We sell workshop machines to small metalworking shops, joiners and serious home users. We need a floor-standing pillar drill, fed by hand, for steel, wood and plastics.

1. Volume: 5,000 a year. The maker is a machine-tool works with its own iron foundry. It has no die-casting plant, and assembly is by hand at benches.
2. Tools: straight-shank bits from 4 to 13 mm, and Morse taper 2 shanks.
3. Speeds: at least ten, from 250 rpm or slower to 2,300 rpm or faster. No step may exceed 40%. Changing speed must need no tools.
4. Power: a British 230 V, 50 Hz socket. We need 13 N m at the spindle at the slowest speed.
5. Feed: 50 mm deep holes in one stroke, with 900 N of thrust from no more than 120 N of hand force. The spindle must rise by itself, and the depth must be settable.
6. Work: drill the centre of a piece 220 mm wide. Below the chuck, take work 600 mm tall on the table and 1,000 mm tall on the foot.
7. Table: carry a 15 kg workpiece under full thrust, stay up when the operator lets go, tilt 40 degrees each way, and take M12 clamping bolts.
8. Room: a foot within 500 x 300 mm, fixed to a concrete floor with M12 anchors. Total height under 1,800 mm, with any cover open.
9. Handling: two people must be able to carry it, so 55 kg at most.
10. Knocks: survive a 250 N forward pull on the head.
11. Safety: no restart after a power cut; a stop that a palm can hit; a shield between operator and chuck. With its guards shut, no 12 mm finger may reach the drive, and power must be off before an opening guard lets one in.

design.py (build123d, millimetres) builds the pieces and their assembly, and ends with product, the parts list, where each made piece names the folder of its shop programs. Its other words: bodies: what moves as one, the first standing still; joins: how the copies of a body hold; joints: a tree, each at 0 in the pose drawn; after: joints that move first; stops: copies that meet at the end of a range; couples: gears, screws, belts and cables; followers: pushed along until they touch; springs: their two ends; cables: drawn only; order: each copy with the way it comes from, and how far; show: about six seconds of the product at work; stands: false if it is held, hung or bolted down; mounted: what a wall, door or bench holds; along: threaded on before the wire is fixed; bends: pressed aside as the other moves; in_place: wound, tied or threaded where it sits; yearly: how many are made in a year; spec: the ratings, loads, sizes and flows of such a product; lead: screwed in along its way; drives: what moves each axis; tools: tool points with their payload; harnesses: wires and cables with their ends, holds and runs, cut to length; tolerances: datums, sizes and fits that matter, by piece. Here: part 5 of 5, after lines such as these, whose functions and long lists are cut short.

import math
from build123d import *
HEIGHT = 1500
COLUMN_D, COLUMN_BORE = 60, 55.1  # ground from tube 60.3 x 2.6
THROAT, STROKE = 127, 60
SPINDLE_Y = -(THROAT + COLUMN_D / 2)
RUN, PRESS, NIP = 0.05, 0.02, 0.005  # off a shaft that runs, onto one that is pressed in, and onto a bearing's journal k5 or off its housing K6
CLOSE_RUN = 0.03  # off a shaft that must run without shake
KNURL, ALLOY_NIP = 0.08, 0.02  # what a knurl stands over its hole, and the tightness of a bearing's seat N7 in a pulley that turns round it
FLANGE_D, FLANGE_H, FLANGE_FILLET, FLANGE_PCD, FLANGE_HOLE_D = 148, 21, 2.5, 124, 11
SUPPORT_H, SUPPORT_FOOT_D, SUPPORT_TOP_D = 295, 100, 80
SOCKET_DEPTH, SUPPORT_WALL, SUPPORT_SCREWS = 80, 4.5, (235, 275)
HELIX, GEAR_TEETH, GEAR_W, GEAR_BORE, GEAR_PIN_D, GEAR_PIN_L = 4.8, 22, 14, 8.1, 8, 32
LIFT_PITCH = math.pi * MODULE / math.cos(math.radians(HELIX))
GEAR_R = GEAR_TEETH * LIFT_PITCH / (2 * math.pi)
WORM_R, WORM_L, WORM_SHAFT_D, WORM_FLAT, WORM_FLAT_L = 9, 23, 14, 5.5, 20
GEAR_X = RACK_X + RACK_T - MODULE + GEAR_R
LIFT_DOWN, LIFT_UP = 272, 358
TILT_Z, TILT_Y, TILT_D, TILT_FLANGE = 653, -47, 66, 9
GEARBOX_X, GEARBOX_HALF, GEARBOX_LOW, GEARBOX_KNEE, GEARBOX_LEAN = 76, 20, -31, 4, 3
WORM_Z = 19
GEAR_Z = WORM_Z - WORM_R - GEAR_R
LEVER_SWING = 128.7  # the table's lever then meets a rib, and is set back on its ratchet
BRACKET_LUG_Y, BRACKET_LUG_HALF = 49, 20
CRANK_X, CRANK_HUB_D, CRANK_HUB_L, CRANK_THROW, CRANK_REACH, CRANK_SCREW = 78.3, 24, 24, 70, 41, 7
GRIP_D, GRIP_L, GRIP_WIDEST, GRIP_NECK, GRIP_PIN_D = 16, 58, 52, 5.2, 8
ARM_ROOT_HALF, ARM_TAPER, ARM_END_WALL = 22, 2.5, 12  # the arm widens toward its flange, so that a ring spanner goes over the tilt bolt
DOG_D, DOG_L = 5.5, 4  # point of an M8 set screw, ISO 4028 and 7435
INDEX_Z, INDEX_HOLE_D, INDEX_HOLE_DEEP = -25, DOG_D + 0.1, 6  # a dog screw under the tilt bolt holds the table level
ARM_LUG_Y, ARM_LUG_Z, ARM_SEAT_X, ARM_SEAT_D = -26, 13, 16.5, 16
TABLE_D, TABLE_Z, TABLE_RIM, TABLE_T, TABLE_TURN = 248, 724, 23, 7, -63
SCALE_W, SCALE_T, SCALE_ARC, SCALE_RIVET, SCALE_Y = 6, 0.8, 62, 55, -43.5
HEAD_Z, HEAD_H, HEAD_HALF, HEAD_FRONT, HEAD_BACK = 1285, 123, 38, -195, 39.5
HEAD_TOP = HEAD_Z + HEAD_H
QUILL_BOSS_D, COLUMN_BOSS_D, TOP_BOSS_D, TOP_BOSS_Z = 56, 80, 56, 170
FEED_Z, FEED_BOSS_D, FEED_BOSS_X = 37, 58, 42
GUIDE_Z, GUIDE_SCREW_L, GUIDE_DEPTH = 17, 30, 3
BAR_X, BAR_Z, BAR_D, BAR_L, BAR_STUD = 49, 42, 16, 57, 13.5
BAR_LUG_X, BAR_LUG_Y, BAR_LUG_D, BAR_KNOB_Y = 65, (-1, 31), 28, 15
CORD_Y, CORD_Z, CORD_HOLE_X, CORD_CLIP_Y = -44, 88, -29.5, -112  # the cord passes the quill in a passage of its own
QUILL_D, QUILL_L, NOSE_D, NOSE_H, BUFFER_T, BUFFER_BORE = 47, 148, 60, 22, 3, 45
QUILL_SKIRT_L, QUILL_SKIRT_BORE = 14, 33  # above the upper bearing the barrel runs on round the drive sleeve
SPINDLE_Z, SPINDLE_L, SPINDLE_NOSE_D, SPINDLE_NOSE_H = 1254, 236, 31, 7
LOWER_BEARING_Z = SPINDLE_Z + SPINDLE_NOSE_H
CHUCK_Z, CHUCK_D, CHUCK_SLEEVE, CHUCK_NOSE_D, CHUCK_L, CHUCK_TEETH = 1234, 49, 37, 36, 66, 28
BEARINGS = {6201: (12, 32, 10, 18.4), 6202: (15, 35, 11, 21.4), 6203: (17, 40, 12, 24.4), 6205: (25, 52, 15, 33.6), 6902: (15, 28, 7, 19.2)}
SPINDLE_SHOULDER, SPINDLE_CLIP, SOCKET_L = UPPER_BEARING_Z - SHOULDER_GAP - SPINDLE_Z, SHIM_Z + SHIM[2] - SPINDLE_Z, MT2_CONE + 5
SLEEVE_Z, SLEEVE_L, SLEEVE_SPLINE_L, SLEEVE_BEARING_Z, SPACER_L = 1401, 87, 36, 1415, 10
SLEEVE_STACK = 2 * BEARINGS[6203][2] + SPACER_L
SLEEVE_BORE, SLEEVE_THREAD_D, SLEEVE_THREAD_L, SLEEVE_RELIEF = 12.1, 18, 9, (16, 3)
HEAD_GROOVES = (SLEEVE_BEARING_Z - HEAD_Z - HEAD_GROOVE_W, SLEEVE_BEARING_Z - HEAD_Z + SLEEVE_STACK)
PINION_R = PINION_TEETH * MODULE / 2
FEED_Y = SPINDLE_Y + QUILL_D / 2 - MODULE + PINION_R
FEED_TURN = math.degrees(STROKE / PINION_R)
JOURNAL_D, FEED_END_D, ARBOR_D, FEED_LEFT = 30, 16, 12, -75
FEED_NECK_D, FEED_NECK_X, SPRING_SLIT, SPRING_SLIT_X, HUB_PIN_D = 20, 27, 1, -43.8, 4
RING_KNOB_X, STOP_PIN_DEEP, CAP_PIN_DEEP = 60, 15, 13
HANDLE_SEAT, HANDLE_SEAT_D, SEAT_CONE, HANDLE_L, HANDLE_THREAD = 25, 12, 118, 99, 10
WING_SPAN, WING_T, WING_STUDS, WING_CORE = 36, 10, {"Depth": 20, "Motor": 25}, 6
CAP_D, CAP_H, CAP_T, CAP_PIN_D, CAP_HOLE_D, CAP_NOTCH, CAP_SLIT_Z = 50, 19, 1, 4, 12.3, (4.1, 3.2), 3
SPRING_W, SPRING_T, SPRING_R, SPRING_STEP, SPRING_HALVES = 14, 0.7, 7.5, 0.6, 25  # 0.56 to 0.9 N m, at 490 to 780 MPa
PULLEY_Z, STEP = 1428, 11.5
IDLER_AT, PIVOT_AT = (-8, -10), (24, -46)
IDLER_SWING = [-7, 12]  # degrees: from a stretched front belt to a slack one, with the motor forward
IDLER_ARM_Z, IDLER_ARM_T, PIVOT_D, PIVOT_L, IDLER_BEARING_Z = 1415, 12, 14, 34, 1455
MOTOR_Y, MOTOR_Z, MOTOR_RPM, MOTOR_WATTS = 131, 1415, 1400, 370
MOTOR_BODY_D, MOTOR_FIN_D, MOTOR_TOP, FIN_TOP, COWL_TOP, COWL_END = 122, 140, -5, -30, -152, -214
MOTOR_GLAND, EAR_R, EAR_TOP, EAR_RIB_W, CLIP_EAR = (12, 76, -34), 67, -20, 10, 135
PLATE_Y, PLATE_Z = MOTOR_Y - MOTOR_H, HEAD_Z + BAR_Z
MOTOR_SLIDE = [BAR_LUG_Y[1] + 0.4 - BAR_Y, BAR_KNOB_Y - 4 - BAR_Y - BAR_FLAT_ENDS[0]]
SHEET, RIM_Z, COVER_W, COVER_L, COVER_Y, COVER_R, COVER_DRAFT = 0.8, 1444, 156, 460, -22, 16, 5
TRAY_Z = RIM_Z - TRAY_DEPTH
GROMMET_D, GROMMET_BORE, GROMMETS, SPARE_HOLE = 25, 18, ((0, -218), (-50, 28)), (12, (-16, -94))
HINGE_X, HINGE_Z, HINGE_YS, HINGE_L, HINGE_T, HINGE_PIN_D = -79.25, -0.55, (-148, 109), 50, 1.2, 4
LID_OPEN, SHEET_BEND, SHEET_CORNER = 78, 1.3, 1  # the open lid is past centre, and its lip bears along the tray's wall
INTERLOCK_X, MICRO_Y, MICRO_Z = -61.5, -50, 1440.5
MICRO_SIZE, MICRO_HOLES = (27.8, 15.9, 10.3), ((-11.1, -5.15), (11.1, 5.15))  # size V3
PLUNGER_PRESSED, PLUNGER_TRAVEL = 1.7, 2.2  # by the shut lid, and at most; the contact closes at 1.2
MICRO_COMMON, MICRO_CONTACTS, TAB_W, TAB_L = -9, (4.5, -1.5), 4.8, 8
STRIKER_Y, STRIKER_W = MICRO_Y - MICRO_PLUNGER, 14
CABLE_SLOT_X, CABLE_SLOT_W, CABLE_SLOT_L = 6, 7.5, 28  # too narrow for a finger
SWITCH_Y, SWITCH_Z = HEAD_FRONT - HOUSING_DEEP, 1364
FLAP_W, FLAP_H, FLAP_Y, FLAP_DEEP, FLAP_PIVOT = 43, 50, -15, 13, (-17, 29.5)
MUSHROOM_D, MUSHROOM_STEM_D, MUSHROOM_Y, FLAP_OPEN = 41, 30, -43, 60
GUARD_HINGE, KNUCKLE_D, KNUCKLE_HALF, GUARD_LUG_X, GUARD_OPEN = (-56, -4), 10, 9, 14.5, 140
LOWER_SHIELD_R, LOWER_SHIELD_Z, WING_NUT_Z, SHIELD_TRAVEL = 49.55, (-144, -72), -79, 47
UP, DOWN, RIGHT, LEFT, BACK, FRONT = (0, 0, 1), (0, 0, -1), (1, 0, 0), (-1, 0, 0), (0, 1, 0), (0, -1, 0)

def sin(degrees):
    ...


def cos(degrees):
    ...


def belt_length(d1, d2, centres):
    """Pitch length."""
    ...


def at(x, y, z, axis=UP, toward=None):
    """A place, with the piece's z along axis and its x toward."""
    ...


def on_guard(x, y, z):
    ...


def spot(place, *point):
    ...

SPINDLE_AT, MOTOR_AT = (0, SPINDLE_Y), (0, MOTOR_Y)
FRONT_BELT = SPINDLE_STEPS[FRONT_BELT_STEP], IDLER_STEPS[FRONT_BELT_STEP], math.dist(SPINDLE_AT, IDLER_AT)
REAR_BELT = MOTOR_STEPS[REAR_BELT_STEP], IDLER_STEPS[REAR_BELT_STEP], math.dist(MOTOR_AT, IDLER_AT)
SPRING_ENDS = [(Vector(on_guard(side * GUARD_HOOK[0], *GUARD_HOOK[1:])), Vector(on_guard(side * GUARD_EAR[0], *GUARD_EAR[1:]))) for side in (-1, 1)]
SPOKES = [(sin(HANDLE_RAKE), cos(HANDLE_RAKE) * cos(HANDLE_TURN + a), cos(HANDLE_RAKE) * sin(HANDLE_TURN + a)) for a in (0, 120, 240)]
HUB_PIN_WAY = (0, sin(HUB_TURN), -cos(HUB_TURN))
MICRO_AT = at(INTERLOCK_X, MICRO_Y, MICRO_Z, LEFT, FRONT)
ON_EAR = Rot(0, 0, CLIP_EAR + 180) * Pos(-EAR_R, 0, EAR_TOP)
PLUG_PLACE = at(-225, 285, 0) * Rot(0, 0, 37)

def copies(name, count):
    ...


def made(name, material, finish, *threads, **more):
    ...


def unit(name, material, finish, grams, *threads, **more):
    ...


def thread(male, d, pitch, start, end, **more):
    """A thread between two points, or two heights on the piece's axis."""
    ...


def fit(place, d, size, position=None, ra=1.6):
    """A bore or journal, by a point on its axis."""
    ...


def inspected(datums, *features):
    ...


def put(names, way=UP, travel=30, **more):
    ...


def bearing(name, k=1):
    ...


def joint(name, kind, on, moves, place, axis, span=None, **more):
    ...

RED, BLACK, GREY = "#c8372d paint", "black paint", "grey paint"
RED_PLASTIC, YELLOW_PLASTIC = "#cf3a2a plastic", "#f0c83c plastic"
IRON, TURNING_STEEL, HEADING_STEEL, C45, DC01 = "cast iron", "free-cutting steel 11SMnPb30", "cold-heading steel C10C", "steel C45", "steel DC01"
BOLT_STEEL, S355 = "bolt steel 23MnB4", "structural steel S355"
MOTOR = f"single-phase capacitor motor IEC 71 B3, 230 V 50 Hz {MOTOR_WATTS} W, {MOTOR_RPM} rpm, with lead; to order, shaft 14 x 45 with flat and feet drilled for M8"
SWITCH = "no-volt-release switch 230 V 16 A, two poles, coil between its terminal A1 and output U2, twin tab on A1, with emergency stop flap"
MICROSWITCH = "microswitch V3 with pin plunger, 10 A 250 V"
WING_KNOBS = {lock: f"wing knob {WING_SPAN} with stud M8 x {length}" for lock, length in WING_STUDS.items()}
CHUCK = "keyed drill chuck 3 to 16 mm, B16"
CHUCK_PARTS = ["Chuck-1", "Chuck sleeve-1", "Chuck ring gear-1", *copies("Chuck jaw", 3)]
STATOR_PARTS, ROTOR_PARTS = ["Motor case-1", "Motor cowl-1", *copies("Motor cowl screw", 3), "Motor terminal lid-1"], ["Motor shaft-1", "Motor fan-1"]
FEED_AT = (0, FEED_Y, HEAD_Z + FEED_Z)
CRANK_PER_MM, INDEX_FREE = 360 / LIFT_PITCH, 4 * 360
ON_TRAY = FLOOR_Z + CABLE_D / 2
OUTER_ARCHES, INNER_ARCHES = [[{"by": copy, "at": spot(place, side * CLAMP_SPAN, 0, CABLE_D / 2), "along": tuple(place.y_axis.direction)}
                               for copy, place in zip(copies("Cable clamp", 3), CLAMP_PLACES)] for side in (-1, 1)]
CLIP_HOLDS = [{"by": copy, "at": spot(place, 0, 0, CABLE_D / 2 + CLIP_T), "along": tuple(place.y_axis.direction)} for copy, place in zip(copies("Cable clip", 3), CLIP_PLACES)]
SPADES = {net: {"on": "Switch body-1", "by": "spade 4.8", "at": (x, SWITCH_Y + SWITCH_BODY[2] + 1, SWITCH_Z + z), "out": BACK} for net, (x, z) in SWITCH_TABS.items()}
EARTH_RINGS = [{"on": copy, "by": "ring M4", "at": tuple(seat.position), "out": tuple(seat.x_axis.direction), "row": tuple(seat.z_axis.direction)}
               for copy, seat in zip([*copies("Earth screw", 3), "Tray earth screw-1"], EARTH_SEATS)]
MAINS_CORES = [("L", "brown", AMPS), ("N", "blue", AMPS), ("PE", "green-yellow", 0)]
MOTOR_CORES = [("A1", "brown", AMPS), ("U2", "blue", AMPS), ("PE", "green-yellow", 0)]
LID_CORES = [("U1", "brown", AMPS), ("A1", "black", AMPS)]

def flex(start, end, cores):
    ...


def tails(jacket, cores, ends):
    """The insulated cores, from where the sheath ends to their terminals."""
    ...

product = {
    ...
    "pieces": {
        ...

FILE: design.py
        **made("Motor pulley", "aluminium A356", GREY),
        **made("Idler pulley", "aluminium A356", GREY),
        **made("Spindle pulley", "aluminium A356", GREY),
        **made("Idler arm", "ductile iron", "dark grey paint"),
        **made("Idler pivot", C45, "bright steel"),
        **made("Idler shaft", C45, "bright steel"),
        **made("Tray washer", "rubber NBR", "black rubber"),
        **made("Belt tray", DC01, BLACK),
        **made("Belt lid", DC01, BLACK),
        **made("Hinge leaf", S355, BLACK),
        **made("Lid catch", "stainless steel 304", BLACK, flexible=True),
        **made("Lid striker", DC01, BLACK),
        **made("Cable clamp", DC01, BLACK),
        **made("Interlock box", "ABS V0", "black plastic"),
        **made("Interlock cover", "ABS V0", "black plastic"),
        **made("Switch housing", "ABS V0", "black plastic"),
        **made("Guard collar", "ABS", RED_PLASTIC),
        **made("Guard ring", "ABS", RED_PLASTIC),
        **made("Guard spring", "spring steel", "zinc steel"),
        **made("Upper shield", "PC", "clear"),
        **made("Lower shield", "PC", "clear"),
        **made("Tray spacer", TURNING_STEEL, "zinc steel"),

        "Motor case": unit(MOTOR, "aluminium", RED, 6400, thread(False, 4, 0.7, spot(ON_EAR, 0, 0, 0), spot(ON_EAR, 0, 0, FIN_TOP - EAR_TOP))),
        "Motor cowl": unit(MOTOR, "mild steel", RED, 250),
        "Motor cowl screw": unit(MOTOR, "steel", "zinc steel", 1.7),
        "Motor fan": unit(MOTOR, "PP", "black plastic", 45),
        "Motor terminal lid": unit(MOTOR, "aluminium", RED, 60),
        "Motor shaft": unit(MOTOR, C45, "steel", 330),
        "Front belt": unit(f"V-belt K-20, 8 x 5, pitch length about {belt_length(*FRONT_BELT):.0f}", "rubber", "black rubber", 22, flexible=True),
        "Rear belt": unit(f"V-belt K-17, 8 x 5, pitch length about {belt_length(*REAR_BELT):.0f}", "rubber", "black rubber", 19, flexible=True),
        "Chuck": unit(CHUCK, "steel", "bright steel", 380),
        "Chuck sleeve": unit(CHUCK, "steel", "bright steel", 75),
        "Chuck ring gear": unit(CHUCK, "steel", "blackened steel", 70),
        "Chuck jaw": unit(CHUCK, "steel", "blackened steel", 12),
        "Switch body": unit(SWITCH, "PA6", "black plastic", 75),
        "Switch boot": unit(SWITCH, "PVC", "clear", 6),
        "Switch bezel": unit(SWITCH, "PA6", YELLOW_PLASTIC, 10),
        "Start button": unit(SWITCH, "PA6", "green plastic", 1),
        "Stop button": unit(SWITCH, "PA6", "red plastic", 1),
        "Switch flap": unit(SWITCH, "PA6", YELLOW_PLASTIC, 12),
        "Stop mushroom": unit(SWITCH, "PA6", "#c42a35 plastic", 8),
        "Microswitch body": unit(MICROSWITCH, "pbt", "#b4b4b2 plastic", 6.1),
        "Microswitch plunger": unit(MICROSWITCH, "pbt", "black plastic", 0.1),
        "Grommet": unit("open rubber grommet for a 25 mm hole, bore 18, 0.8 mm panel", "rubber", "black rubber", 3, flexible=True),
        "Rear grommet": unit("open rubber grommet for a 16 mm hole, bore 12, 0.8 mm panel", "rubber", "black rubber", 1.4, flexible=True),
        "Cable clip": unit("nylon P-clip 7 mm, 10 wide, M4, black", "PA6", "black plastic", 0.7),
        "Mains plug": unit("moulded mains plug BS 1363, 250 V, with 5 A fuse", "PVC", "black plastic", 55),
        "Cord gland": {"bought": "GLAND M12", "finish": "black plastic"},
        "Column clamp lever": unit("ratchet clamping lever M10 x 40, stepped handle 83 mm, zinc", "zinc", BLACK, 125, thread(True, 10, 1.5, 0, -40)),
        "Table clamp lever": unit("ratchet clamping lever M8 x 35, stepped handle 58 mm, zinc", "zinc", BLACK, 48, thread(True, 8, 1.25, 0, -35)),
        "Ball knob": unit("ball knob 28 mm with neck, M8, black", "bakelite", "black plastic", 17, thread(False, 8, 1.25, 0, HANDLE_THREAD + 3)),
        **{f"{lock} lock knob": unit(sold, "PA6", "black plastic", 5) for lock, sold in WING_KNOBS.items()},
        **{f"{lock} lock stud": unit(WING_KNOBS[lock], "steel", "zinc steel", grams, thread(True, 8, 1.25, 0, -WING_STUDS[lock])) for lock, grams in (("Depth", 10), ("Motor", 12))},
        **{f"{name} bearing {ring}": {"bought": f"BEARING {number}"} for name, number in (("Lower", 6205), ("Upper", 6201), ("Sleeve", 6203),
              ("Idler", 6202), ("Idler steady", 6902)) for ring in ("inner", "outer")},
        **{name: unit(sold, "spring steel", "blackened steel", grams, flexible=True) for name, sold, grams in (
            ("Spindle circlip", "shaft circlip DIN 471 12 x 1, groove 11.5 x 1.1", 0.5),
            ("Idler shaft circlip", "shaft circlip DIN 471 15 x 1, groove 14.3 x 1.1", 0.7),
            ("Sleeve circlip", "shaft circlip DIN 471 17 x 1, groove 16.2 x 1.1", 0.8),
            ("Idler bore circlip", "bore circlip DIN 472 35 x 1.5, groove 37 x 1.6", 3.3),
            ("Head circlip", "bore circlip DIN 472 40 x 1.75, groove 42.5 x 1.85", 5))},
        **{name: unit(sold, "spring steel", "blackened steel", grams) for name, sold, grams in (
            ("Depth stop pin", "slotted spring pin ISO 8752 5 x 20, heavy duty", 1.8),
            ("Hub pin", "slotted spring pin ISO 8752 4 x 26, heavy duty", 1.6),
            ("Cap pin", "slotted spring pin ISO 8752 4 x 16, heavy duty", 1))},
        "Guide screw": unit("slotted set screw with dog point ISO 7435 M8 x 30, class 22H", "steel", "blackened steel", 10, thread(True, 8, 1.25, 0, DOG_L - GUIDE_SCREW_L)),
        "Tilt index screw": unit("hexagon socket set screw with dog point ISO 4028 M8 x 16, class 45H", "steel", "blackened steel", 4.8, thread(True, 8, 1.25, 0, -ARM_END_WALL)),
        "Pulley nut": unit("thin hexagon nut DIN 80705, M18 x 1.5 left-hand, 24 across flats", "steel", "zinc steel", 12, thread(False, SLEEVE_THREAD_D, 1.5, 0, 6, left=True)),
        "Spindle shim": unit("shim ring DIN 988 12 x 18 x 1; 0.2 to 1.8 thick as the end play needs", "steel", "bright steel", 1.1),
        "Tilt washer": unit("spring lock washer M12, DIN 127 B, 12.2 x 21.1 x 2.5", "zinc steel", "zinc steel", 4),
        **{name: unit("spring lock washer M8, DIN 127 B, 8.1 x 14.8 x 2", "zinc steel", "zinc steel", 1.7) for name in ("Motor lock washer", "Slide bar washer")},
        "Tray lock washer": unit("spring lock washer M6, DIN 127 B, 6.1 x 11.8 x 1.6", "zinc steel", "zinc steel", 0.85),
        "Earth lock washer": unit("spring lock washer M4, DIN 127 B, 4.1 x 7.6 x 0.9", "zinc steel", "zinc steel", 0.19),
        "Drive rivet": unit("round-head grooved pin ISO 8746 2 x 5", "steel", "zinc steel", 0.2),
        **{name: {"bought": size} for size, names in {
            "ISO4017 M10x40": ["Flange bolt"], "ISO4017 M12x30": ["Tilt bolt"], "ISO4017 M8x25": ["Motor bolt"], "ISO4017 M4x12": ["Shield bolt"],
            "ISO4026 M10x10": ["Support set screw"], "ISO4026 M8x8": ["Head set screw"], "ISO4026 M6x8": ["Collar set screw", "Crank set screw"],
                  "ISO4026 M6x12": ["Pulley set screw"],
            "ISO7045 M6x20": ["Tray screw"], "ISO7045 M5x30": ["Guard clamp screw"], "ISO7045 M4x35": ["Guard hinge screw"], "ISO7045 M4x10": ["Housing screw"],
            "ISO7045 M4x14": ["Head clip screw"], "ISO7045 M4x8": ["Cable clamp screw", "Motor clip screw", "Earth screw", "Tray earth screw"],
            "TAPPING 3.5x6.5": ["Interlock screw"], "TAPPING 3.5x13": ["Switch screw"], "ISO7045 M3x20": ["Microswitch screw"],
            "ISO7045 M2.5x8": ["Shield screw"], "ISO4032 M2.5": ["Shield nut"],
            "ISO4032 M8": ["Guide nut", "Slide bar nut", "Motor nut"], "ISO4032 M6": ["Grip nut"], "ISO7040 M5": ["Guard clamp nut"], "ISO4032 M4": ["Cable clamp nut", "Tray earth nut"],
            "ISO10511 M4": ["Guard hinge nut", "Head clip nut"], "ISO4035 M12x1.5": ["Feed shaft nut"], "DIN315 M4": ["Wing nut"],
            "ISO10511 M3": ["Microswitch nut"], "ISO7089 M6": ["Tray screw washer"], "ISO7089 M8": ["Motor washer"], "ISO2338 4x50": ["Hinge pin"]}.items() for name in names},
    },
    "bodies": {
        "frame": ["Base-1"],
        "rack": ["Rack-1"],
        "bracket": ["Table bracket-1", "Gear pin-1", "Tilt scale-1", *copies("Drive rivet", 2), "Tilt bolt-1", "Tilt washer-1"],
        "column lever": ["Column clamp lever-1"],
        "lift gear": ["Lift gear-1"],
        "crank": ["Worm-1", "Crank-1", "Crank set screw-1", "Grip pin-1", "Grip nut-1"],
        "grip": ["Grip-1"],
        "arm": ["Table arm-1"],
        "index screw": ["Tilt index screw-1"],
        "table lever": ["Table clamp lever-1"],
        "table": ["Table-1"],
        "feed": ["Feed shaft-1", "Feed hub-1", "Hub pin-1", *copies("Feed handle", 3), *copies("Ball knob", 3), *copies("Feed shaft nut", 2)],
        "depth ring": ["Depth ring-1"],
        "depth knob": ["Depth lock knob-1", "Depth lock stud-1"],
        "quill": ["Quill-1", "Quill buffer-1", "Lower bearing outer-1", "Upper bearing outer-1", "Guard collar-1", "Guard clamp screw-1", "Guard clamp nut-1",
              *copies("Guard spring", 2)],
        "spindle": ["Spindle-1", "Lower bearing inner-1", "Upper bearing inner-1", "Spindle shim-1", "Spindle circlip-1", "Arbor-1", *CHUCK_PARTS],  # a key moves the chuck's jaws
        "sleeve": ["Drive sleeve-1", *copies("Sleeve bearing inner", 2), "Sleeve circlip-1", "Spindle pulley-1", "Pulley nut-1"],
        "idler crank": ["Idler arm-1", "Idler pivot-1", "Idler shaft-1", "Idler bearing inner-1", "Idler steady bearing inner-1", "Idler shaft circlip-1"],
        "idler": ["Idler pulley-1", "Idler bearing outer-1", "Idler steady bearing outer-1", "Idler bore circlip-1"],
        "motor mount": ["Motor plate-1", *copies("Slide bar", 2), *copies("Slide bar washer", 2), *copies("Slide bar nut", 2), *copies("Motor bolt", 4), *copies("Motor washer", 4),
                        *copies("Motor nut", 4), *STATOR_PARTS, *copies("Motor lock washer", 4), *copies("Cable clip", 2), *copies("Motor clip screw", 2)],
        **{f"{hand} motor knob": [f"Motor lock knob-{k}", f"Motor lock stud-{k}"] for k, hand in ((1, "left"), (2, "right"))},
        "rotor": [*ROTOR_PARTS, "Motor pulley-1", "Pulley set screw-1"],
        "lid": ["Belt lid-1", "Hinge leaf-3", "Hinge leaf-4", "Lid striker-1"],
        "plunger": ["Microswitch plunger-1"],
        "flap": ["Switch flap-1", "Stop mushroom-1"],  # the mushroom slides to unlatch, and the buttons under the flap press in
        "guard": ["Guard ring-1", "Upper shield-1", *copies("Shield screw", 3), *copies("Shield nut", 3), "Guard hinge screw-1", "Guard hinge nut-1"],
        "lower shield": ["Lower shield-1", *copies("Shield bolt", 2), *copies("Wing nut", 2)],
    },
    "joins": [
        *[[a, b, "press"] for a, b in (
            ("Gear pin-1", "Table bracket-1"), ("Drive rivet-1", "Table bracket-1"), ("Drive rivet-2", "Table bracket-1"), ("Drive rivet-3", "Head-1"),
            ("Lower bearing outer-1", "Quill-1"), ("Upper bearing outer-1", "Quill-1"), ("Lower bearing inner-1", "Spindle-1"), ("Upper bearing inner-1", "Spindle-1"),
            ("Depth stop pin-1", "Head-1"), ("Cap pin-1", "Head-1"), ("Hub pin-1", "Feed hub-1"), ("Hub pin-1", "Feed shaft-1"),
            ("Idler pivot-1", "Idler arm-1"), ("Idler shaft-1", "Idler arm-1"))],
        ["Arbor-1", "Spindle-1", "press"], ["Arbor-1", "Chuck-1", "press"],  # self-holding tapers, knocked home and freed with a drift
        ["Spindle pulley-1", "Drive sleeve-1", "press"],  # a taper that the nut draws tight
        ["Quill buffer-1", "Quill-1", "press"],  # the rubber ring is stretched on
        *[[ring, seat, "press"] for k in (1, 2) for ring, seat in zip(bearing("Sleeve", k), ("Drive sleeve-1", "Head-1"))],
        *[[ring, seat, "press"] for name in ("Idler", "Idler steady") for ring, seat in zip(bearing(name), ("Idler shaft-1", "Idler pulley-1"))],
        *[[a, "Belt tray-1", "weld"] for a in ("Hinge leaf-1", "Hinge leaf-2", "Lid catch-1")],
        *[[a, "Belt lid-1", "weld"] for a in ("Hinge leaf-3", "Hinge leaf-4", "Lid striker-1")],
        *[[f"Hinge leaf-{k}", f"Hinge pin-{k}", "crimp"] for k in (1, 2)],  # the fixed leaf's knuckles are pinched onto the pin, and drawn as curled
        ["Guard collar-1", "Quill-1", "clamp"],
    ],
    "joints": [
        joint("swing", "hinge", "frame", "rack", (0, 0, TILT_Z), UP, holds_by=["Table bracket-1", "Column-1"], after={"column lock": 90}),
        joint("lift", "slide", "rack", "bracket", (0, 0, TILT_Z), UP, [-LIFT_DOWN, LIFT_UP]),
        joint("lift gear", "hinge", "bracket", "lift gear", (GEAR_X, 0, TILT_Z + GEAR_Z), BACK),
        joint("crank", "hinge", "bracket", "crank", (GEARBOX_X, 0, TILT_Z + WORM_Z), RIGHT, [-LIFT_DOWN * CRANK_PER_MM, LIFT_UP * CRANK_PER_MM],
              holds_by=["Worm-1", "Lift gear-1"], after={"column lock": 90}),
        joint("grip", "hinge", "crank", "grip", (CRANK_X + CRANK_REACH + GRIP_L / 2, 0, TILT_Z + WORM_Z - CRANK_THROW), RIGHT),
        joint("column lock", "screw", "bracket", "column lever", (0, BRACKET_LUG_Y, TILT_Z), LEFT, [0, 13 * 360], pitch=1.5, comes_out=True),
        joint("tilt", "hinge", "bracket", "arm", (0, TILT_Y, TILT_Z), BACK, holds_by=["Table arm-1", "Table bracket-1"], after={"tilt index": INDEX_FREE}),
        joint("tilt index", "screw", "arm", "index screw", (0, TILT_Y - TILT_FLANGE / 2, TILT_Z + INDEX_Z), FRONT, [0, 10 * 360], pitch=1.25, comes_out=True),
        joint("table turn", "hinge", "arm", "table", (*SPINDLE_AT, TILT_Z), UP, holds_by=["Table arm-1", "Table-1"], after={"table lock": -30}, lifts_off=True),
        # One swing of the lever; set back on its ratchet, it screws right out
        joint("table lock", "screw", "arm", "table lever", (0, SPINDLE_Y + ARM_LUG_Y, TILT_Z + ARM_LUG_Z), LEFT, [-LEVER_SWING, 0], pitch=1.25),
        joint("feed", "hinge", "frame", "feed", FEED_AT, RIGHT, [0, FEED_TURN]),
        joint("quill", "slide", "frame", "quill", (*SPINDLE_AT, HEAD_Z), DOWN, [0, STROKE]),
        joint("depth stop", "hinge", "feed", "depth ring", (RING_KNOB_X, *FEED_AT[1:]), RIGHT, [0, FEED_TURN], holds_by=["Depth lock stud-1", "Feed hub-1"],
              after={"depth lock": 180}),
        joint("depth lock", "screw", "depth ring", "depth knob", (RING_KNOB_X, *FEED_AT[1:]), DOWN, [0, 9 * 360], pitch=1.25, comes_out=True),
        joint("motor slide", "slide", "frame", "motor mount", (BAR_X, BAR_KNOB_Y, PLATE_Z), BACK, MOTOR_SLIDE, holds_by=["Motor lock stud-2", "Slide bar-2"],
              after={"left motor lock": 180, "right motor lock": 180}),
        *[joint(f"{hand} motor lock", "screw", "frame", f"{hand} motor knob", (way[0] * BAR_LUG_X, BAR_KNOB_Y, PLATE_Z), way, [0, 9 * 360], pitch=1.25, comes_out=True)
          for hand, way in (("left", LEFT), ("right", RIGHT))],
        joint("motor", "hinge", "motor mount", "rotor", (*MOTOR_AT, MOTOR_Z), DOWN),
        # The crank has no stops: the two belts place it, and once they are off it lifts out of its bore
        joint("idler swing", "hinge", "frame", "idler crank", (*PIVOT_AT, HEAD_TOP), UP, IDLER_SWING),
        joint("idler", "hinge", "idler crank", "idler", (*IDLER_AT, IDLER_BEARING_Z), DOWN),
        joint("sleeve", "hinge", "frame", "sleeve", (*SPINDLE_AT, SLEEVE_BEARING_Z), DOWN),
        joint("spindle", "hinge", "quill", "spindle", (*SPINDLE_AT, LOWER_BEARING_Z), DOWN),
        # A hand moves the lid; shut, the catch holds it, and open, its weight past centre
        joint("lid", "hinge", "frame", "lid", (HINGE_X, COVER_Y, RIM_Z + HINGE_Z), FRONT, [0, LID_OPEN], holds_by="hand"),
        joint("interlock", "slide", "frame", "plunger", (INTERLOCK_X, STRIKER_Y, MICRO_Z + MICRO_SIZE[1] / 2), UP, [PLUNGER_PRESSED - PLUNGER_TRAVEL, PLUNGER_PRESSED]),
        joint("flap", "hinge", "frame", "flap", (0, SWITCH_Y + FLAP_PIVOT[0], SWITCH_Z + FLAP_PIVOT[1]), LEFT, [0, FLAP_OPEN], holds_by="hand"),
        joint("guard", "hinge", "quill", "guard", on_guard(0, *GUARD_HINGE), LEFT, [0, GUARD_OPEN]),
        joint("shield", "slide", "guard", "lower shield", on_guard(0, 0, WING_NUT_Z), UP, [0, SHIELD_TRAVEL], holds_by=["Shield bolt-1", "Upper shield-1"]),
    ],
    "stops": [
        {"joint": "lift", "at": -LIFT_DOWN, "between": ["Table bracket-1", "Column support-1"]},
        {"joint": "lift", "at": LIFT_UP, "between": ["Lift gear-1", "Rack-1"]},
        {"joint": "table lock", "at": -LEVER_SWING, "between": ["Table clamp lever-1", "Table-1"]},
        {"joint": "table lock", "at": 0, "between": ["Table clamp lever-1", "Table arm-1"]},
        {"joint": "quill", "at": 0, "between": ["Quill buffer-1", "Head-1"]},
        {"joint": "quill", "at": STROKE, "between": ["Quill-1", "Guide screw-1"]},
        *[{"joint": "depth stop", "at": end, "between": ["Depth ring-1", "Depth stop pin-1"]} for end in (0, FEED_TURN)],
        {"joint": "motor slide", "at": MOTOR_SLIDE[0], "between": ["Motor plate-1", "Head-1"]},
        {"joint": "motor slide", "at": MOTOR_SLIDE[1], "between": ["Slide bar-2", "Motor lock stud-2"]},
        *[{"joint": "lid", "at": end, "between": ["Belt lid-1", "Belt tray-1"]} for end in (0, LID_OPEN)],
        *[{"joint": "guard", "at": end, "between": ["Guard ring-1", "Guard collar-1"]} for end in (0, GUARD_OPEN)],
        *[{"joint": "shield", "at": end, "between": ["Shield bolt-1", "Upper shield-1"]} for end in (0, SHIELD_TRAVEL)],
    ],
    "couples": [
        {"follows": "lift gear", "drive": "crank", "ratio": -1 / GEAR_TEETH, "between": ["Lift gear-1", "Worm-1"]},
        {"follows": "lift", "drive": "lift gear", "ratio": -math.radians(GEAR_R), "between": ["Rack-1", "Lift gear-1"]},
        {"follows": "quill", "drive": "feed", "ratio": math.radians(PINION_R), "between": ["Quill-1", "Feed shaft-1"]},
        # One of the twelve speeds; for the others the belts are moved to other steps by hand
        {"follows": "idler", "drive": "motor", "between": ["Idler pulley-1", "Motor pulley-1"], "belt": "Rear belt-1"},
        {"follows": "sleeve", "drive": "idler", "between": ["Spindle pulley-1", "Idler pulley-1"], "belt": "Front belt-1"},
        {"follows": "spindle", "drive": "sleeve", "ratio": 1, "between": ["Spindle-1", "Drive sleeve-1"]},
    ],
    "followers": [{"joint": "interlock", "between": ["Microswitch plunger-1", "Lid striker-1"], "toward": 1}],
    "bends": [["Lid catch-1", "Belt lid-1"]],
    "springs": [
        {"copy": "Return spring-1", "from": ["frame", (SPRING_SLIT_X - SPRING_W / 2, FEED_Y + CAP_D / 2, HEAD_Z + FEED_Z)],
              "to": ["feed", (SPRING_SLIT_X - SPRING_W / 2, FEED_Y + 4, HEAD_Z + FEED_Z)]},
        *[{"copy": copy, "from": ["quill", tuple(hook)], "to": ["guard", tuple(ear)]} for copy, (hook, ear) in zip(copies("Guard spring", 2), SPRING_ENDS)],
    ],
    "drives": [{"joint": "motor", "by": ["Motor case-1", "Motor shaft-1"], "rated": 2.5, "peak": 4.5, "speed": 6 * MOTOR_RPM, "brake": False}],
    "tools": [{"on": "Table-1", "at": (0, SPINDLE_Y - 15, TABLE_Z), "payload_kg": 20}, {"on": "Chuck-1", "at": (*SPINDLE_AT, CHUCK_Z - CHUCK_L), "payload_kg": 0.3}],
    # Supply: 230 V 50 Hz, 2.6 A, from a plug with a 5 A fuse, by the mains cord to L and N of the no-volt-release switch.
    # Interlock: the switched live U1 goes by the interlock cable through the lid's microswitch to A1, so with the lid open nothing beyond is fed, even while Start is held.
    # Motor, 370 W: from A1's twin tab and the switched neutral U2 by the motor cable; its capacitor is in its terminal box.
    # Stop button and mushroom: part of the switch.
    # Coil: inside the switch from A1 to U2; it drops out with the motor, so shutting the lid starts nothing.
    # Earth: the cord's and the motor's cores end on a screw each in the head, and a link from a third earths the coated belt cover.
    # Each cable is really laid before its clamps and earth screws are tightened, and the interlock's is soldered on the bench before its box is shut
    "harnesses": [
        {"name": "Mains cord", "after": "Mains plug-1",
         "ends": {"plug": {"on": "Mains plug-1", "by": "mould", "at": spot(PLUG_PLACE, 0, -20, 9), "out": tuple(-PLUG_PLACE.y_axis.direction)},
                  "jacket": {"by": "strip", "at": (CORD_HOLE_X + 1, HEAD_FRONT - 24, HEAD_Z + CORD_Z), "along": FRONT},
                  "live": SPADES["L"], "neutral": SPADES["N"], "earth": EARTH_RINGS[0]},
         "holds": {"clip": CLIP_HOLDS[0], "gland": {"by": "Cord gland-1", "at": (-HEAD_HALF - 7, CORD_Y, HEAD_Z + CORD_Z), "along": RIGHT}, "wall": CLIP_HOLDS[2]},
         "runs": [["plug", 1325, (-170, 212, 40), (-110, 120, 700), "clip"],
                  ["clip", 235, (-74, 53, 1340), (-78, 20, 1378), (-86, -28, 1375), "gland"],
                  ["gland", 94, (-12, -68, 1373), "wall", 107.2, "jacket"],
                  ["jacket", 65, (-23, -227, 1379), (-20, -212, 1382), "live"], ["jacket", 68, (-21, -225, 1372), (0, -212, 1372), (6, -204, 1374), "neutral"],
                  ["jacket", 85, (-27, -234, 1360), (-25, -212, 1352), "earth"]],
         "cables": [flex("plug", "jacket", MAINS_CORES)], "wires": tails("jacket", MAINS_CORES, ("live", "neutral", "earth"))},
        {"name": "Motor cable", "after": "Mains plug-1",
         "ends": {"motor": {"on": "Motor case-1", "by": "lead", "at": spot(at(*MOTOR_AT, MOTOR_Z), *MOTOR_GLAND), "out": RIGHT},
                  "jacket": {"by": "strip", "at": (4, HEAD_FRONT - 8, HEAD_TOP - 25), "along": (-0.3, 0, -1)},
                  "a1": SPADES["A1 twin"], "u2": SPADES["U2"], "earth": EARTH_RINGS[1]},
         "holds": {"ear": CLIP_HOLDS[1], "rear": INNER_ARCHES[2], "middle": INNER_ARCHES[1], "front": INNER_ARCHES[0]},
         "runs": [["motor", 245, (52, 213, 1373), (70, 242, 1373), (35, 263, 1386), (-20, 225, 1392), "ear"],
                  ["ear", 242, (-75, 130, 1398), (-62, 70, 1398), (*GROMMETS[1], TRAY_Z), "rear"],
                  ["rear", 83.5, "middle", 134, (-58, -180, ON_TRAY), "front"], ["front", 87, (-20, -225, 1421), (0, -214, TRAY_Z), (CABLE_SLOT_X, -208, 1403), "jacket"],
                  ["jacket", 45, "a1"], ["jacket", 43, "u2"], ["jacket", 68, (22, -208, 1362), "earth"]],
         "cables": [flex("motor", "jacket", MOTOR_CORES)], "wires": tails("jacket", MOTOR_CORES, ("a1", "u2", "earth"))},
        {"name": "Interlock cable", "after": "Mains plug-1",
         "ends": {"box": {"by": "strip", "at": (INTERLOCK_X, MICRO_Y - 19, ON_TRAY + 0.8), "along": (0, 1, 0.1), "row": RIGHT},
                  "common": {"on": "Microswitch body-1", "by": "solder", "at": spot(MICRO_AT, MICRO_COMMON + 0.25, 3 - MICRO_SIZE[1] / 2 - TAB_L, 0), "out": FRONT},
                  "open": {"on": "Microswitch body-1", "by": "solder", "at": spot(MICRO_AT, MICRO_SIZE[0] / 2 + TAB_L - 3, MICRO_CONTACTS[1] - 0.25, 0), "out": (0, 0.35, -1)},
                  "jacket": {"by": "strip", "at": (1, HEAD_FRONT - 16, HEAD_TOP - 24), "along": (-0.4, 0.2, -1)},
                  "u1": SPADES["U1"], "a1": SPADES["A1"]},
         "holds": {"middle": OUTER_ARCHES[1], "front": OUTER_ARCHES[0]},
         "runs": [["box", 29, "common"], ["box", 25.5, "open"], ["box", 36.5, "middle", 135, (-69, -190, ON_TRAY + 2), "front"],
                  ["front", 110, (-25, -240, 1425), (2, -221, TRAY_Z), (CABLE_SLOT_X, -217, 1403), "jacket"],
                  ["jacket", 42, (-14, -206, 1368), "a1"], ["jacket", 42, (6, -203, 1360), "u1"]],
         "cables": [flex("box", "jacket", LID_CORES)], "wires": tails("box", LID_CORES, ("common", "open")) + tails("jacket", LID_CORES, ("u1", "a1"))},
        {"name": "Earth link", "after": "Tray earth screw-1",
         "ends": {"head": EARTH_RINGS[2], "tray": EARTH_RINGS[3]}, "runs": [["head", 42, "tray"]], "wires": [["PE", "head.1", "tray.1", "1.5 mm2 green-yellow", 0]]},
    ],

    "tolerances": {
        "Head": inspected([(0, SPINDLE_Y - QUILL_D / 2, FEED_Z), (0, SPINDLE_Y - QUILL_BOSS_D / 2 + 2, 0), (0, COLUMN_D / 2, BAR_Z)],
                          fit((0, SPINDLE_Y, GUIDE_Z), QUILL_D, "H6", ra=0.8),
                          fit((0, SPINDLE_Y, sum(HEAD_GROOVES) / 2), BEARINGS[6203][1] - NIP, "JS6", 0.03, 0.8),
                          fit(BAR_Z, COLUMN_D, "H8", 0.2),
                          fit((FEED_NECK_X, FEED_Y, FEED_Z), JOURNAL_D, "H8", 0.1)),
        "Quill": inspected([(0, (CLOSE_RUN - QUILL_D) / 2, QUILL_L - NOSE_H), (0, 2 - NOSE_D / 2, NOSE_H)],
                           fit(QUILL_L / 2, QUILL_D - CLOSE_RUN, "js5", ra=0.8),
                           fit(BEARINGS[6205][2] / 2, BEARINGS[6205][1] - NIP, "JS6", 0.04),
                           fit(QUILL_L - QUILL_SKIRT_L - BEARINGS[6201][2] / 2, BEARINGS[6201][1] - NIP, "JS6", 0.04)),
        "Spindle": inspected([(0, (BEARINGS[6205][0] + NIP) / 2, 2 * SPINDLE_NOSE_H), (0, SPINDLE_NOSE_D / 2 - 1, SPINDLE_NOSE_H)],
                             fit(2 * SPINDLE_NOSE_H, BEARINGS[6205][0] + NIP, "js5", ra=0.8),
                             fit((SPINDLE_SHOULDER + SPINDLE_CLIP) / 2, BEARINGS[6201][0] + NIP, "js5", 0.02, 0.8)),
        "Drive sleeve": inspected([(0, (BEARINGS[6203][0] + NIP) / 2, SLEEVE_STACK)], fit(SLEEVE_STACK, BEARINGS[6203][0] + NIP, "js5", ra=0.8)),
        "Idler pulley": inspected([(0, (BEARINGS[6202][1] - ALLOY_NIP) / 2, 3 * STEP)],
                                  fit(3 * STEP, BEARINGS[6202][1] - ALLOY_NIP, "JS7"),
                                  fit(2 * STEP, BEARINGS[6902][1] - ALLOY_NIP, "JS7", 0.03)),
        "Table bracket": inspected([(-COLUMN_D / 2, 0, 0), (TILT_D / 4, TILT_Y, 0)],
                                   fit(0, COLUMN_D, "H8"),
                                   fit((GEARBOX_X - 2, 0, WORM_Z), WORM_SHAFT_D, "H7", 0.1),
                                   fit((GEAR_X, GEAR_PIN_L / 2, GEAR_Z), GEAR_PIN_D, "H7", 0.1)),
        "Column support": inspected([(FLANGE_PCD / 2, 0, 0)], fit(SUPPORT_H - SOCKET_DEPTH / 2, COLUMN_D, "H8")),
    },
    "stands": False,  # it must be bolted to the floor: alone it stands on level ground, but tips at about 8 degrees
    "mounted": ["Base-1"],
    "order": [
        {"put": ["Base-1"]},
        put("Column support-1"),
        put(copies("Flange bolt", 4), UP, 45),
        put("Column-1", UP, 90),
        put(copies("Support set screw", 2), BACK),
        {"group": "lift", "steps": [
            {"put": ["Table bracket-1"]},
            {"put": ["Lift gear-1"], "path": [(-GEAR_X, 0, 0), (0, 0, 70)]},
            put("Gear pin-1", FRONT, 40),
            {"put": ["Worm-1"], "path": [(-14 * LIFT_PITCH, 0, 0), (0, 0, 40)], "lead": LIFT_PITCH, "at": (GEAR_X, 0, TILT_Z + WORM_Z)},
            put("Tilt scale-1"),
            put("Drive rivet-1", (-sin(SCALE_RIVET), 0, cos(SCALE_RIVET)), 10),
            put("Drive rivet-2", (sin(SCALE_RIVET), 0, cos(SCALE_RIVET)), 10),
            {"put": ["Rack-1"], "path": [(-25, 0, 0), (0, 0, 360)]}]},
        put("@lift", UP, 1070),
        put("Rack collar-1", UP, 310),
        put("Collar set screw-1", BACK),
        put("Column clamp lever-1", LEFT, 45),
        put("Crank-1", RIGHT),
        put("Crank set screw-1", BACK),
        {"group": "grip", "steps": [{"put": ["Grip pin-1"]}, put("Grip-1", LEFT, 80), put("Grip nut-1", LEFT)]},
        put("@grip", RIGHT),
        put("Table arm-1", FRONT),
        {"put": ["Tilt washer-1"], "path": [(0, -10, 0), (0, 0, -40)]},
        {"put": ["Tilt bolt-1"], "path": [(0, -33, 0), (0, 0, -40)]},
        put("Tilt index screw-1", FRONT, 20),
        put("Table clamp lever-1", RIGHT, 40),
        put("Table-1", UP, 50),
        {"group": "head", "steps": [
            {"put": ["Head-1"]},
            put("Head circlip-1", UP, 50),
            {"group": "sleeve", "steps": [
                {"put": ["Drive sleeve-1"]},
                put(bearing("Sleeve", 2), DOWN, 45),
                put("Bearing spacer-1", DOWN),
                put(bearing("Sleeve", 1), DOWN),
                put("Sleeve circlip-1", DOWN, 10)]},
            put("@sleeve", UP, 50),
            put("Head circlip-2", UP, 60),
            {"group": "quill", "steps": [
                {"put": ["Quill-1"]},
                {"group": "spindle", "steps": [{"put": ["Spindle-1"]}, put(bearing("Lower"), UP, 240)]},
                put("@spindle", DOWN, 240),  # pressed in by the bearing's outer ring
                put(bearing("Upper"), UP, 115),  # by a tube that bears on both rings
                put("Spindle shim-1", UP, 100),
                put("Spindle circlip-1", UP, 100),
                put("Quill buffer-1", UP, 215)]},
            put("@quill", DOWN, 215),
            put("Guide screw-1", LEFT),
            put("Guide nut-1", LEFT),
            put("Feed shaft-1", RIGHT, 120),
            put("Cap pin-1", LEFT),
            put("Return spring-1", LEFT, 40),
            put("Spring cap-1", LEFT, 40),  # it is turned to wind the spring up before a notch takes the pin
            put("Feed shaft nut-1", LEFT),
            put("Feed shaft nut-2", LEFT),
            put(["Depth stop pin-1", "Pointer-1"], RIGHT),
            put("Drive rivet-3", RIGHT),
            put("Depth ring-1", RIGHT, 50),
            put("Feed hub-1", RIGHT, 40),
            put("Hub pin-1", HUB_PIN_WAY, 45),  # it drives out the drift that lines the holes up from the far side
            put(["Depth lock knob-1", "Depth lock stud-1"], DOWN),
            {"put": ["Cable clip-3"], "path": [(25, 30, 0), (0, 0, 60)]},
            put("Head clip screw-1", LEFT),
            {"put": ["Head clip nut-1"], "path": [(10, 0, 0), (15, 30, 0), (0, 0, 60)]},
            put("Cord gland-1", LEFT)]},
        put("@head", UP, 240),
        put(copies("Head set screw", 2), LEFT),
        put(copies("Slide bar", 2), BACK, 60),
        put(["Motor lock knob-1", "Motor lock stud-1"], LEFT),
        put(["Motor lock knob-2", "Motor lock stud-2"], RIGHT),
        put("Motor plate-1", BACK),
        put(copies("Slide bar washer", 2), BACK),
        put(copies("Slide bar nut", 2), BACK),  # tightened while the head's bores space the bars and the studs hold their flats
        put([*STATOR_PARTS, *ROTOR_PARTS], BACK),
        *[{"put": [f"Motor {name}-{k}", f"Motor {name}-{k + 1}"], "path": [(0, out, 0), (side * 30, 0, 0)]}
          for name, out in (("washer", -10), ("lock washer", -10), ("bolt", -30), ("nut", 12)) for k, side in ((1, -1), (3, 1))],
        put("Cable clip-1", FRONT),
        put("Motor clip screw-1", FRONT),
        put("Cable clip-2"),
        put("Motor clip screw-2"),
        {"group": "tray", "steps": [
            {"put": ["Belt tray-1"]},
            *[step for k in (1, 2) for step in (
                {"group": f"hinge {k}", "steps": [{"put": [f"Hinge leaf-{k}"]}, put(f"Hinge leaf-{k + 2}"), put(f"Hinge pin-{k}", FRONT, 55)]},
                put(f"@hinge {k}"))],
            put("Lid catch-1", LEFT),
            put(["Grommet-1", "Rear grommet-1"])]},
        put(copies("Tray washer", 4)),
        put(copies("Tray spacer", 4)),
        put("@tray", UP, 90),
        put(copies("Tray screw washer", 4)),
        put(copies("Tray lock washer", 4)),
        put(copies("Tray screw", 4)),
        put("Tray earth screw-1"),
        put("Earth lock washer-4", DOWN, 10),
        put("Tray earth nut-1", DOWN, 10),
        put("Earth lock washer-3", LEFT, 10),
        put("Earth screw-3", LEFT, 10),
        {"group": "interlock", "steps": [
            {"put": ["Interlock box-1"]},
            put(["Microswitch body-1", "Microswitch plunger-1"]),
            put("Interlock cover-1"),
            put(copies("Microswitch screw", 2), RIGHT),
            put(copies("Microswitch nut", 2), LEFT)]},
        put(copies("Cable clamp", 3)),
        put("@interlock", UP, 40),
        put([*copies("Interlock screw", 2), *copies("Cable clamp screw", 3)]),
        put(copies("Cable clamp nut", 3), DOWN, 10),
        put(copies("Earth lock washer", 2), FRONT),
        put(copies("Earth screw", 2), FRONT),
        put("Mains plug-1"),  # it comes moulded on the cord
        put("Switch housing-1", FRONT, 70),
        put(copies("Housing screw", 4), FRONT, 60),
        # The six spades are drawn out through the housing's window and pushed on before the switch goes in
        put(["Switch body-1", "Switch boot-1", "Switch bezel-1", "Start button-1", "Stop button-1", "Switch flap-1", "Stop mushroom-1"], FRONT),
        *[{"put": [f"Switch screw-{k}"], "path": [(0, -13.5, 0), (0, 0, side * 1.9), (0, -25, 0)]} for k, side in ((1, -1), (2, 1))],
        put("Spindle pulley-1", UP, 70),
        put("Pulley nut-1"),
        put("Motor pulley-1", UP, 40),
        put("Pulley set screw-1", RIGHT),
        {"group": "idler", "steps": [
            {"put": ["Idler arm-1"]},
            put("Idler pivot-1", DOWN),
            put("Idler shaft-1"),
            {"group": "idler pulley", "steps": [{"put": ["Idler pulley-1"]}, put(bearing("Idler steady"), UP, 35), put(bearing("Idler")), put("Idler bore circlip-1")]},
            put("@idler pulley", UP, 45),
            put("Idler shaft circlip-1")]},
        put("@idler", UP, 70),
        {"put": ["Rear belt-1"], "in_place": "wound"},  # both belts are endless, and are rolled over the rims with the motor forward
        {"put": ["Front belt-1"], "in_place": "wound"},
        {"group": "lid", "steps": [{"put": ["Belt lid-1"]}, put("Lid striker-1", DOWN)]},
        put("@lid", UP, 60),  # lid, hinges and tray are really welded and coated as one cover, which is fitted open
        # The microswitch is now set to click while the lid's free edge is 4 to 5 open, and its screws are tightened
        put("Arbor-1", DOWN, 80),
        put(CHUCK_PARTS, DOWN),
        {"group": "guard", "steps": [
            {"put": ["Guard ring-1"]},
            put("Upper shield-1", DOWN),
            *[put(screw, way) for screw, way in zip(copies("Shield screw", 3), (LEFT, FRONT, RIGHT))],
            *[put(nut, way, 10) for nut, way in zip(copies("Shield nut", 3), (RIGHT, BACK, LEFT))],
            put("Lower shield-1", DOWN),
            put("Shield bolt-1", RIGHT),
            put("Shield bolt-2", LEFT),
            put("Wing nut-1", LEFT),
            put("Wing nut-2", RIGHT),
            put("Guard collar-1"),
            put("Guard hinge screw-1", LEFT, 40),
            put("Guard hinge nut-1", RIGHT),
            {"put": copies("Guard spring", 2), "in_place": "threaded"}]},  # they are stretched and hooked into their eyes
        put("@guard", DOWN, 130),
        {"put": ["Guard clamp screw-1"], "path": [(32, 0, 0), (0, 0, -80)]},
        put("Guard clamp nut-1", LEFT),
        *[put(f"{name}-{k + 1}", way, 15) for k, way in enumerate(SPOKES) for name in ("Feed handle", "Ball knob")],
    ],
    "show": [
        {"move": {"column lock": 90}, "seconds": 0.3},
        {"move": {"crank": 35 * 360, "swing": -35}, "seconds": 1},
        {"move": {"crank": 70 * 360, "swing": 0}, "seconds": 1},
        {"move": {"column lock": 0, "flap": FLAP_OPEN}, "seconds": 0.4},
        {"move": {"motor": 1440, "feed": FEED_TURN, "flap": 0}, "seconds": 1.5, "steady": True},
        {"move": {"motor": 2520, "feed": 0}, "seconds": 1.1, "steady": True},
        {"move": {"tilt index": INDEX_FREE}, "seconds": 0.2},
        {"move": {"lid": LID_OPEN, "guard": GUARD_OPEN, "tilt": -30}, "seconds": 1.2},
    ],
    "spec": {
        "volts": 230, "watts": MOTOR_WATTS, "rpm": MOTOR_RPM, "size": [None, None, HEIGHT],
        "grams": 47000,
        "mates": [["Spindle-1", "MT2 socket"], ["Arbor-1", "MT2 shank"], ["Arbor-1", "B16 arbor"]],
        "work": [{"drive": "feed", "by": "arm", "out": "quill", "travel": STROKE, "newtons": 1000},
                 {"drive": "crank", "by": "hand", "out": "lift", "travel": LIFT_DOWN + LIFT_UP, "newtons": 200}],
        "loads": [{"on": "Table-1", "newtons": 1200, "way": DOWN, "at": (0, SPINDLE_Y - 15, TABLE_Z)}, {"joint": "spindle", "newton_metres": 15}],
    },
}
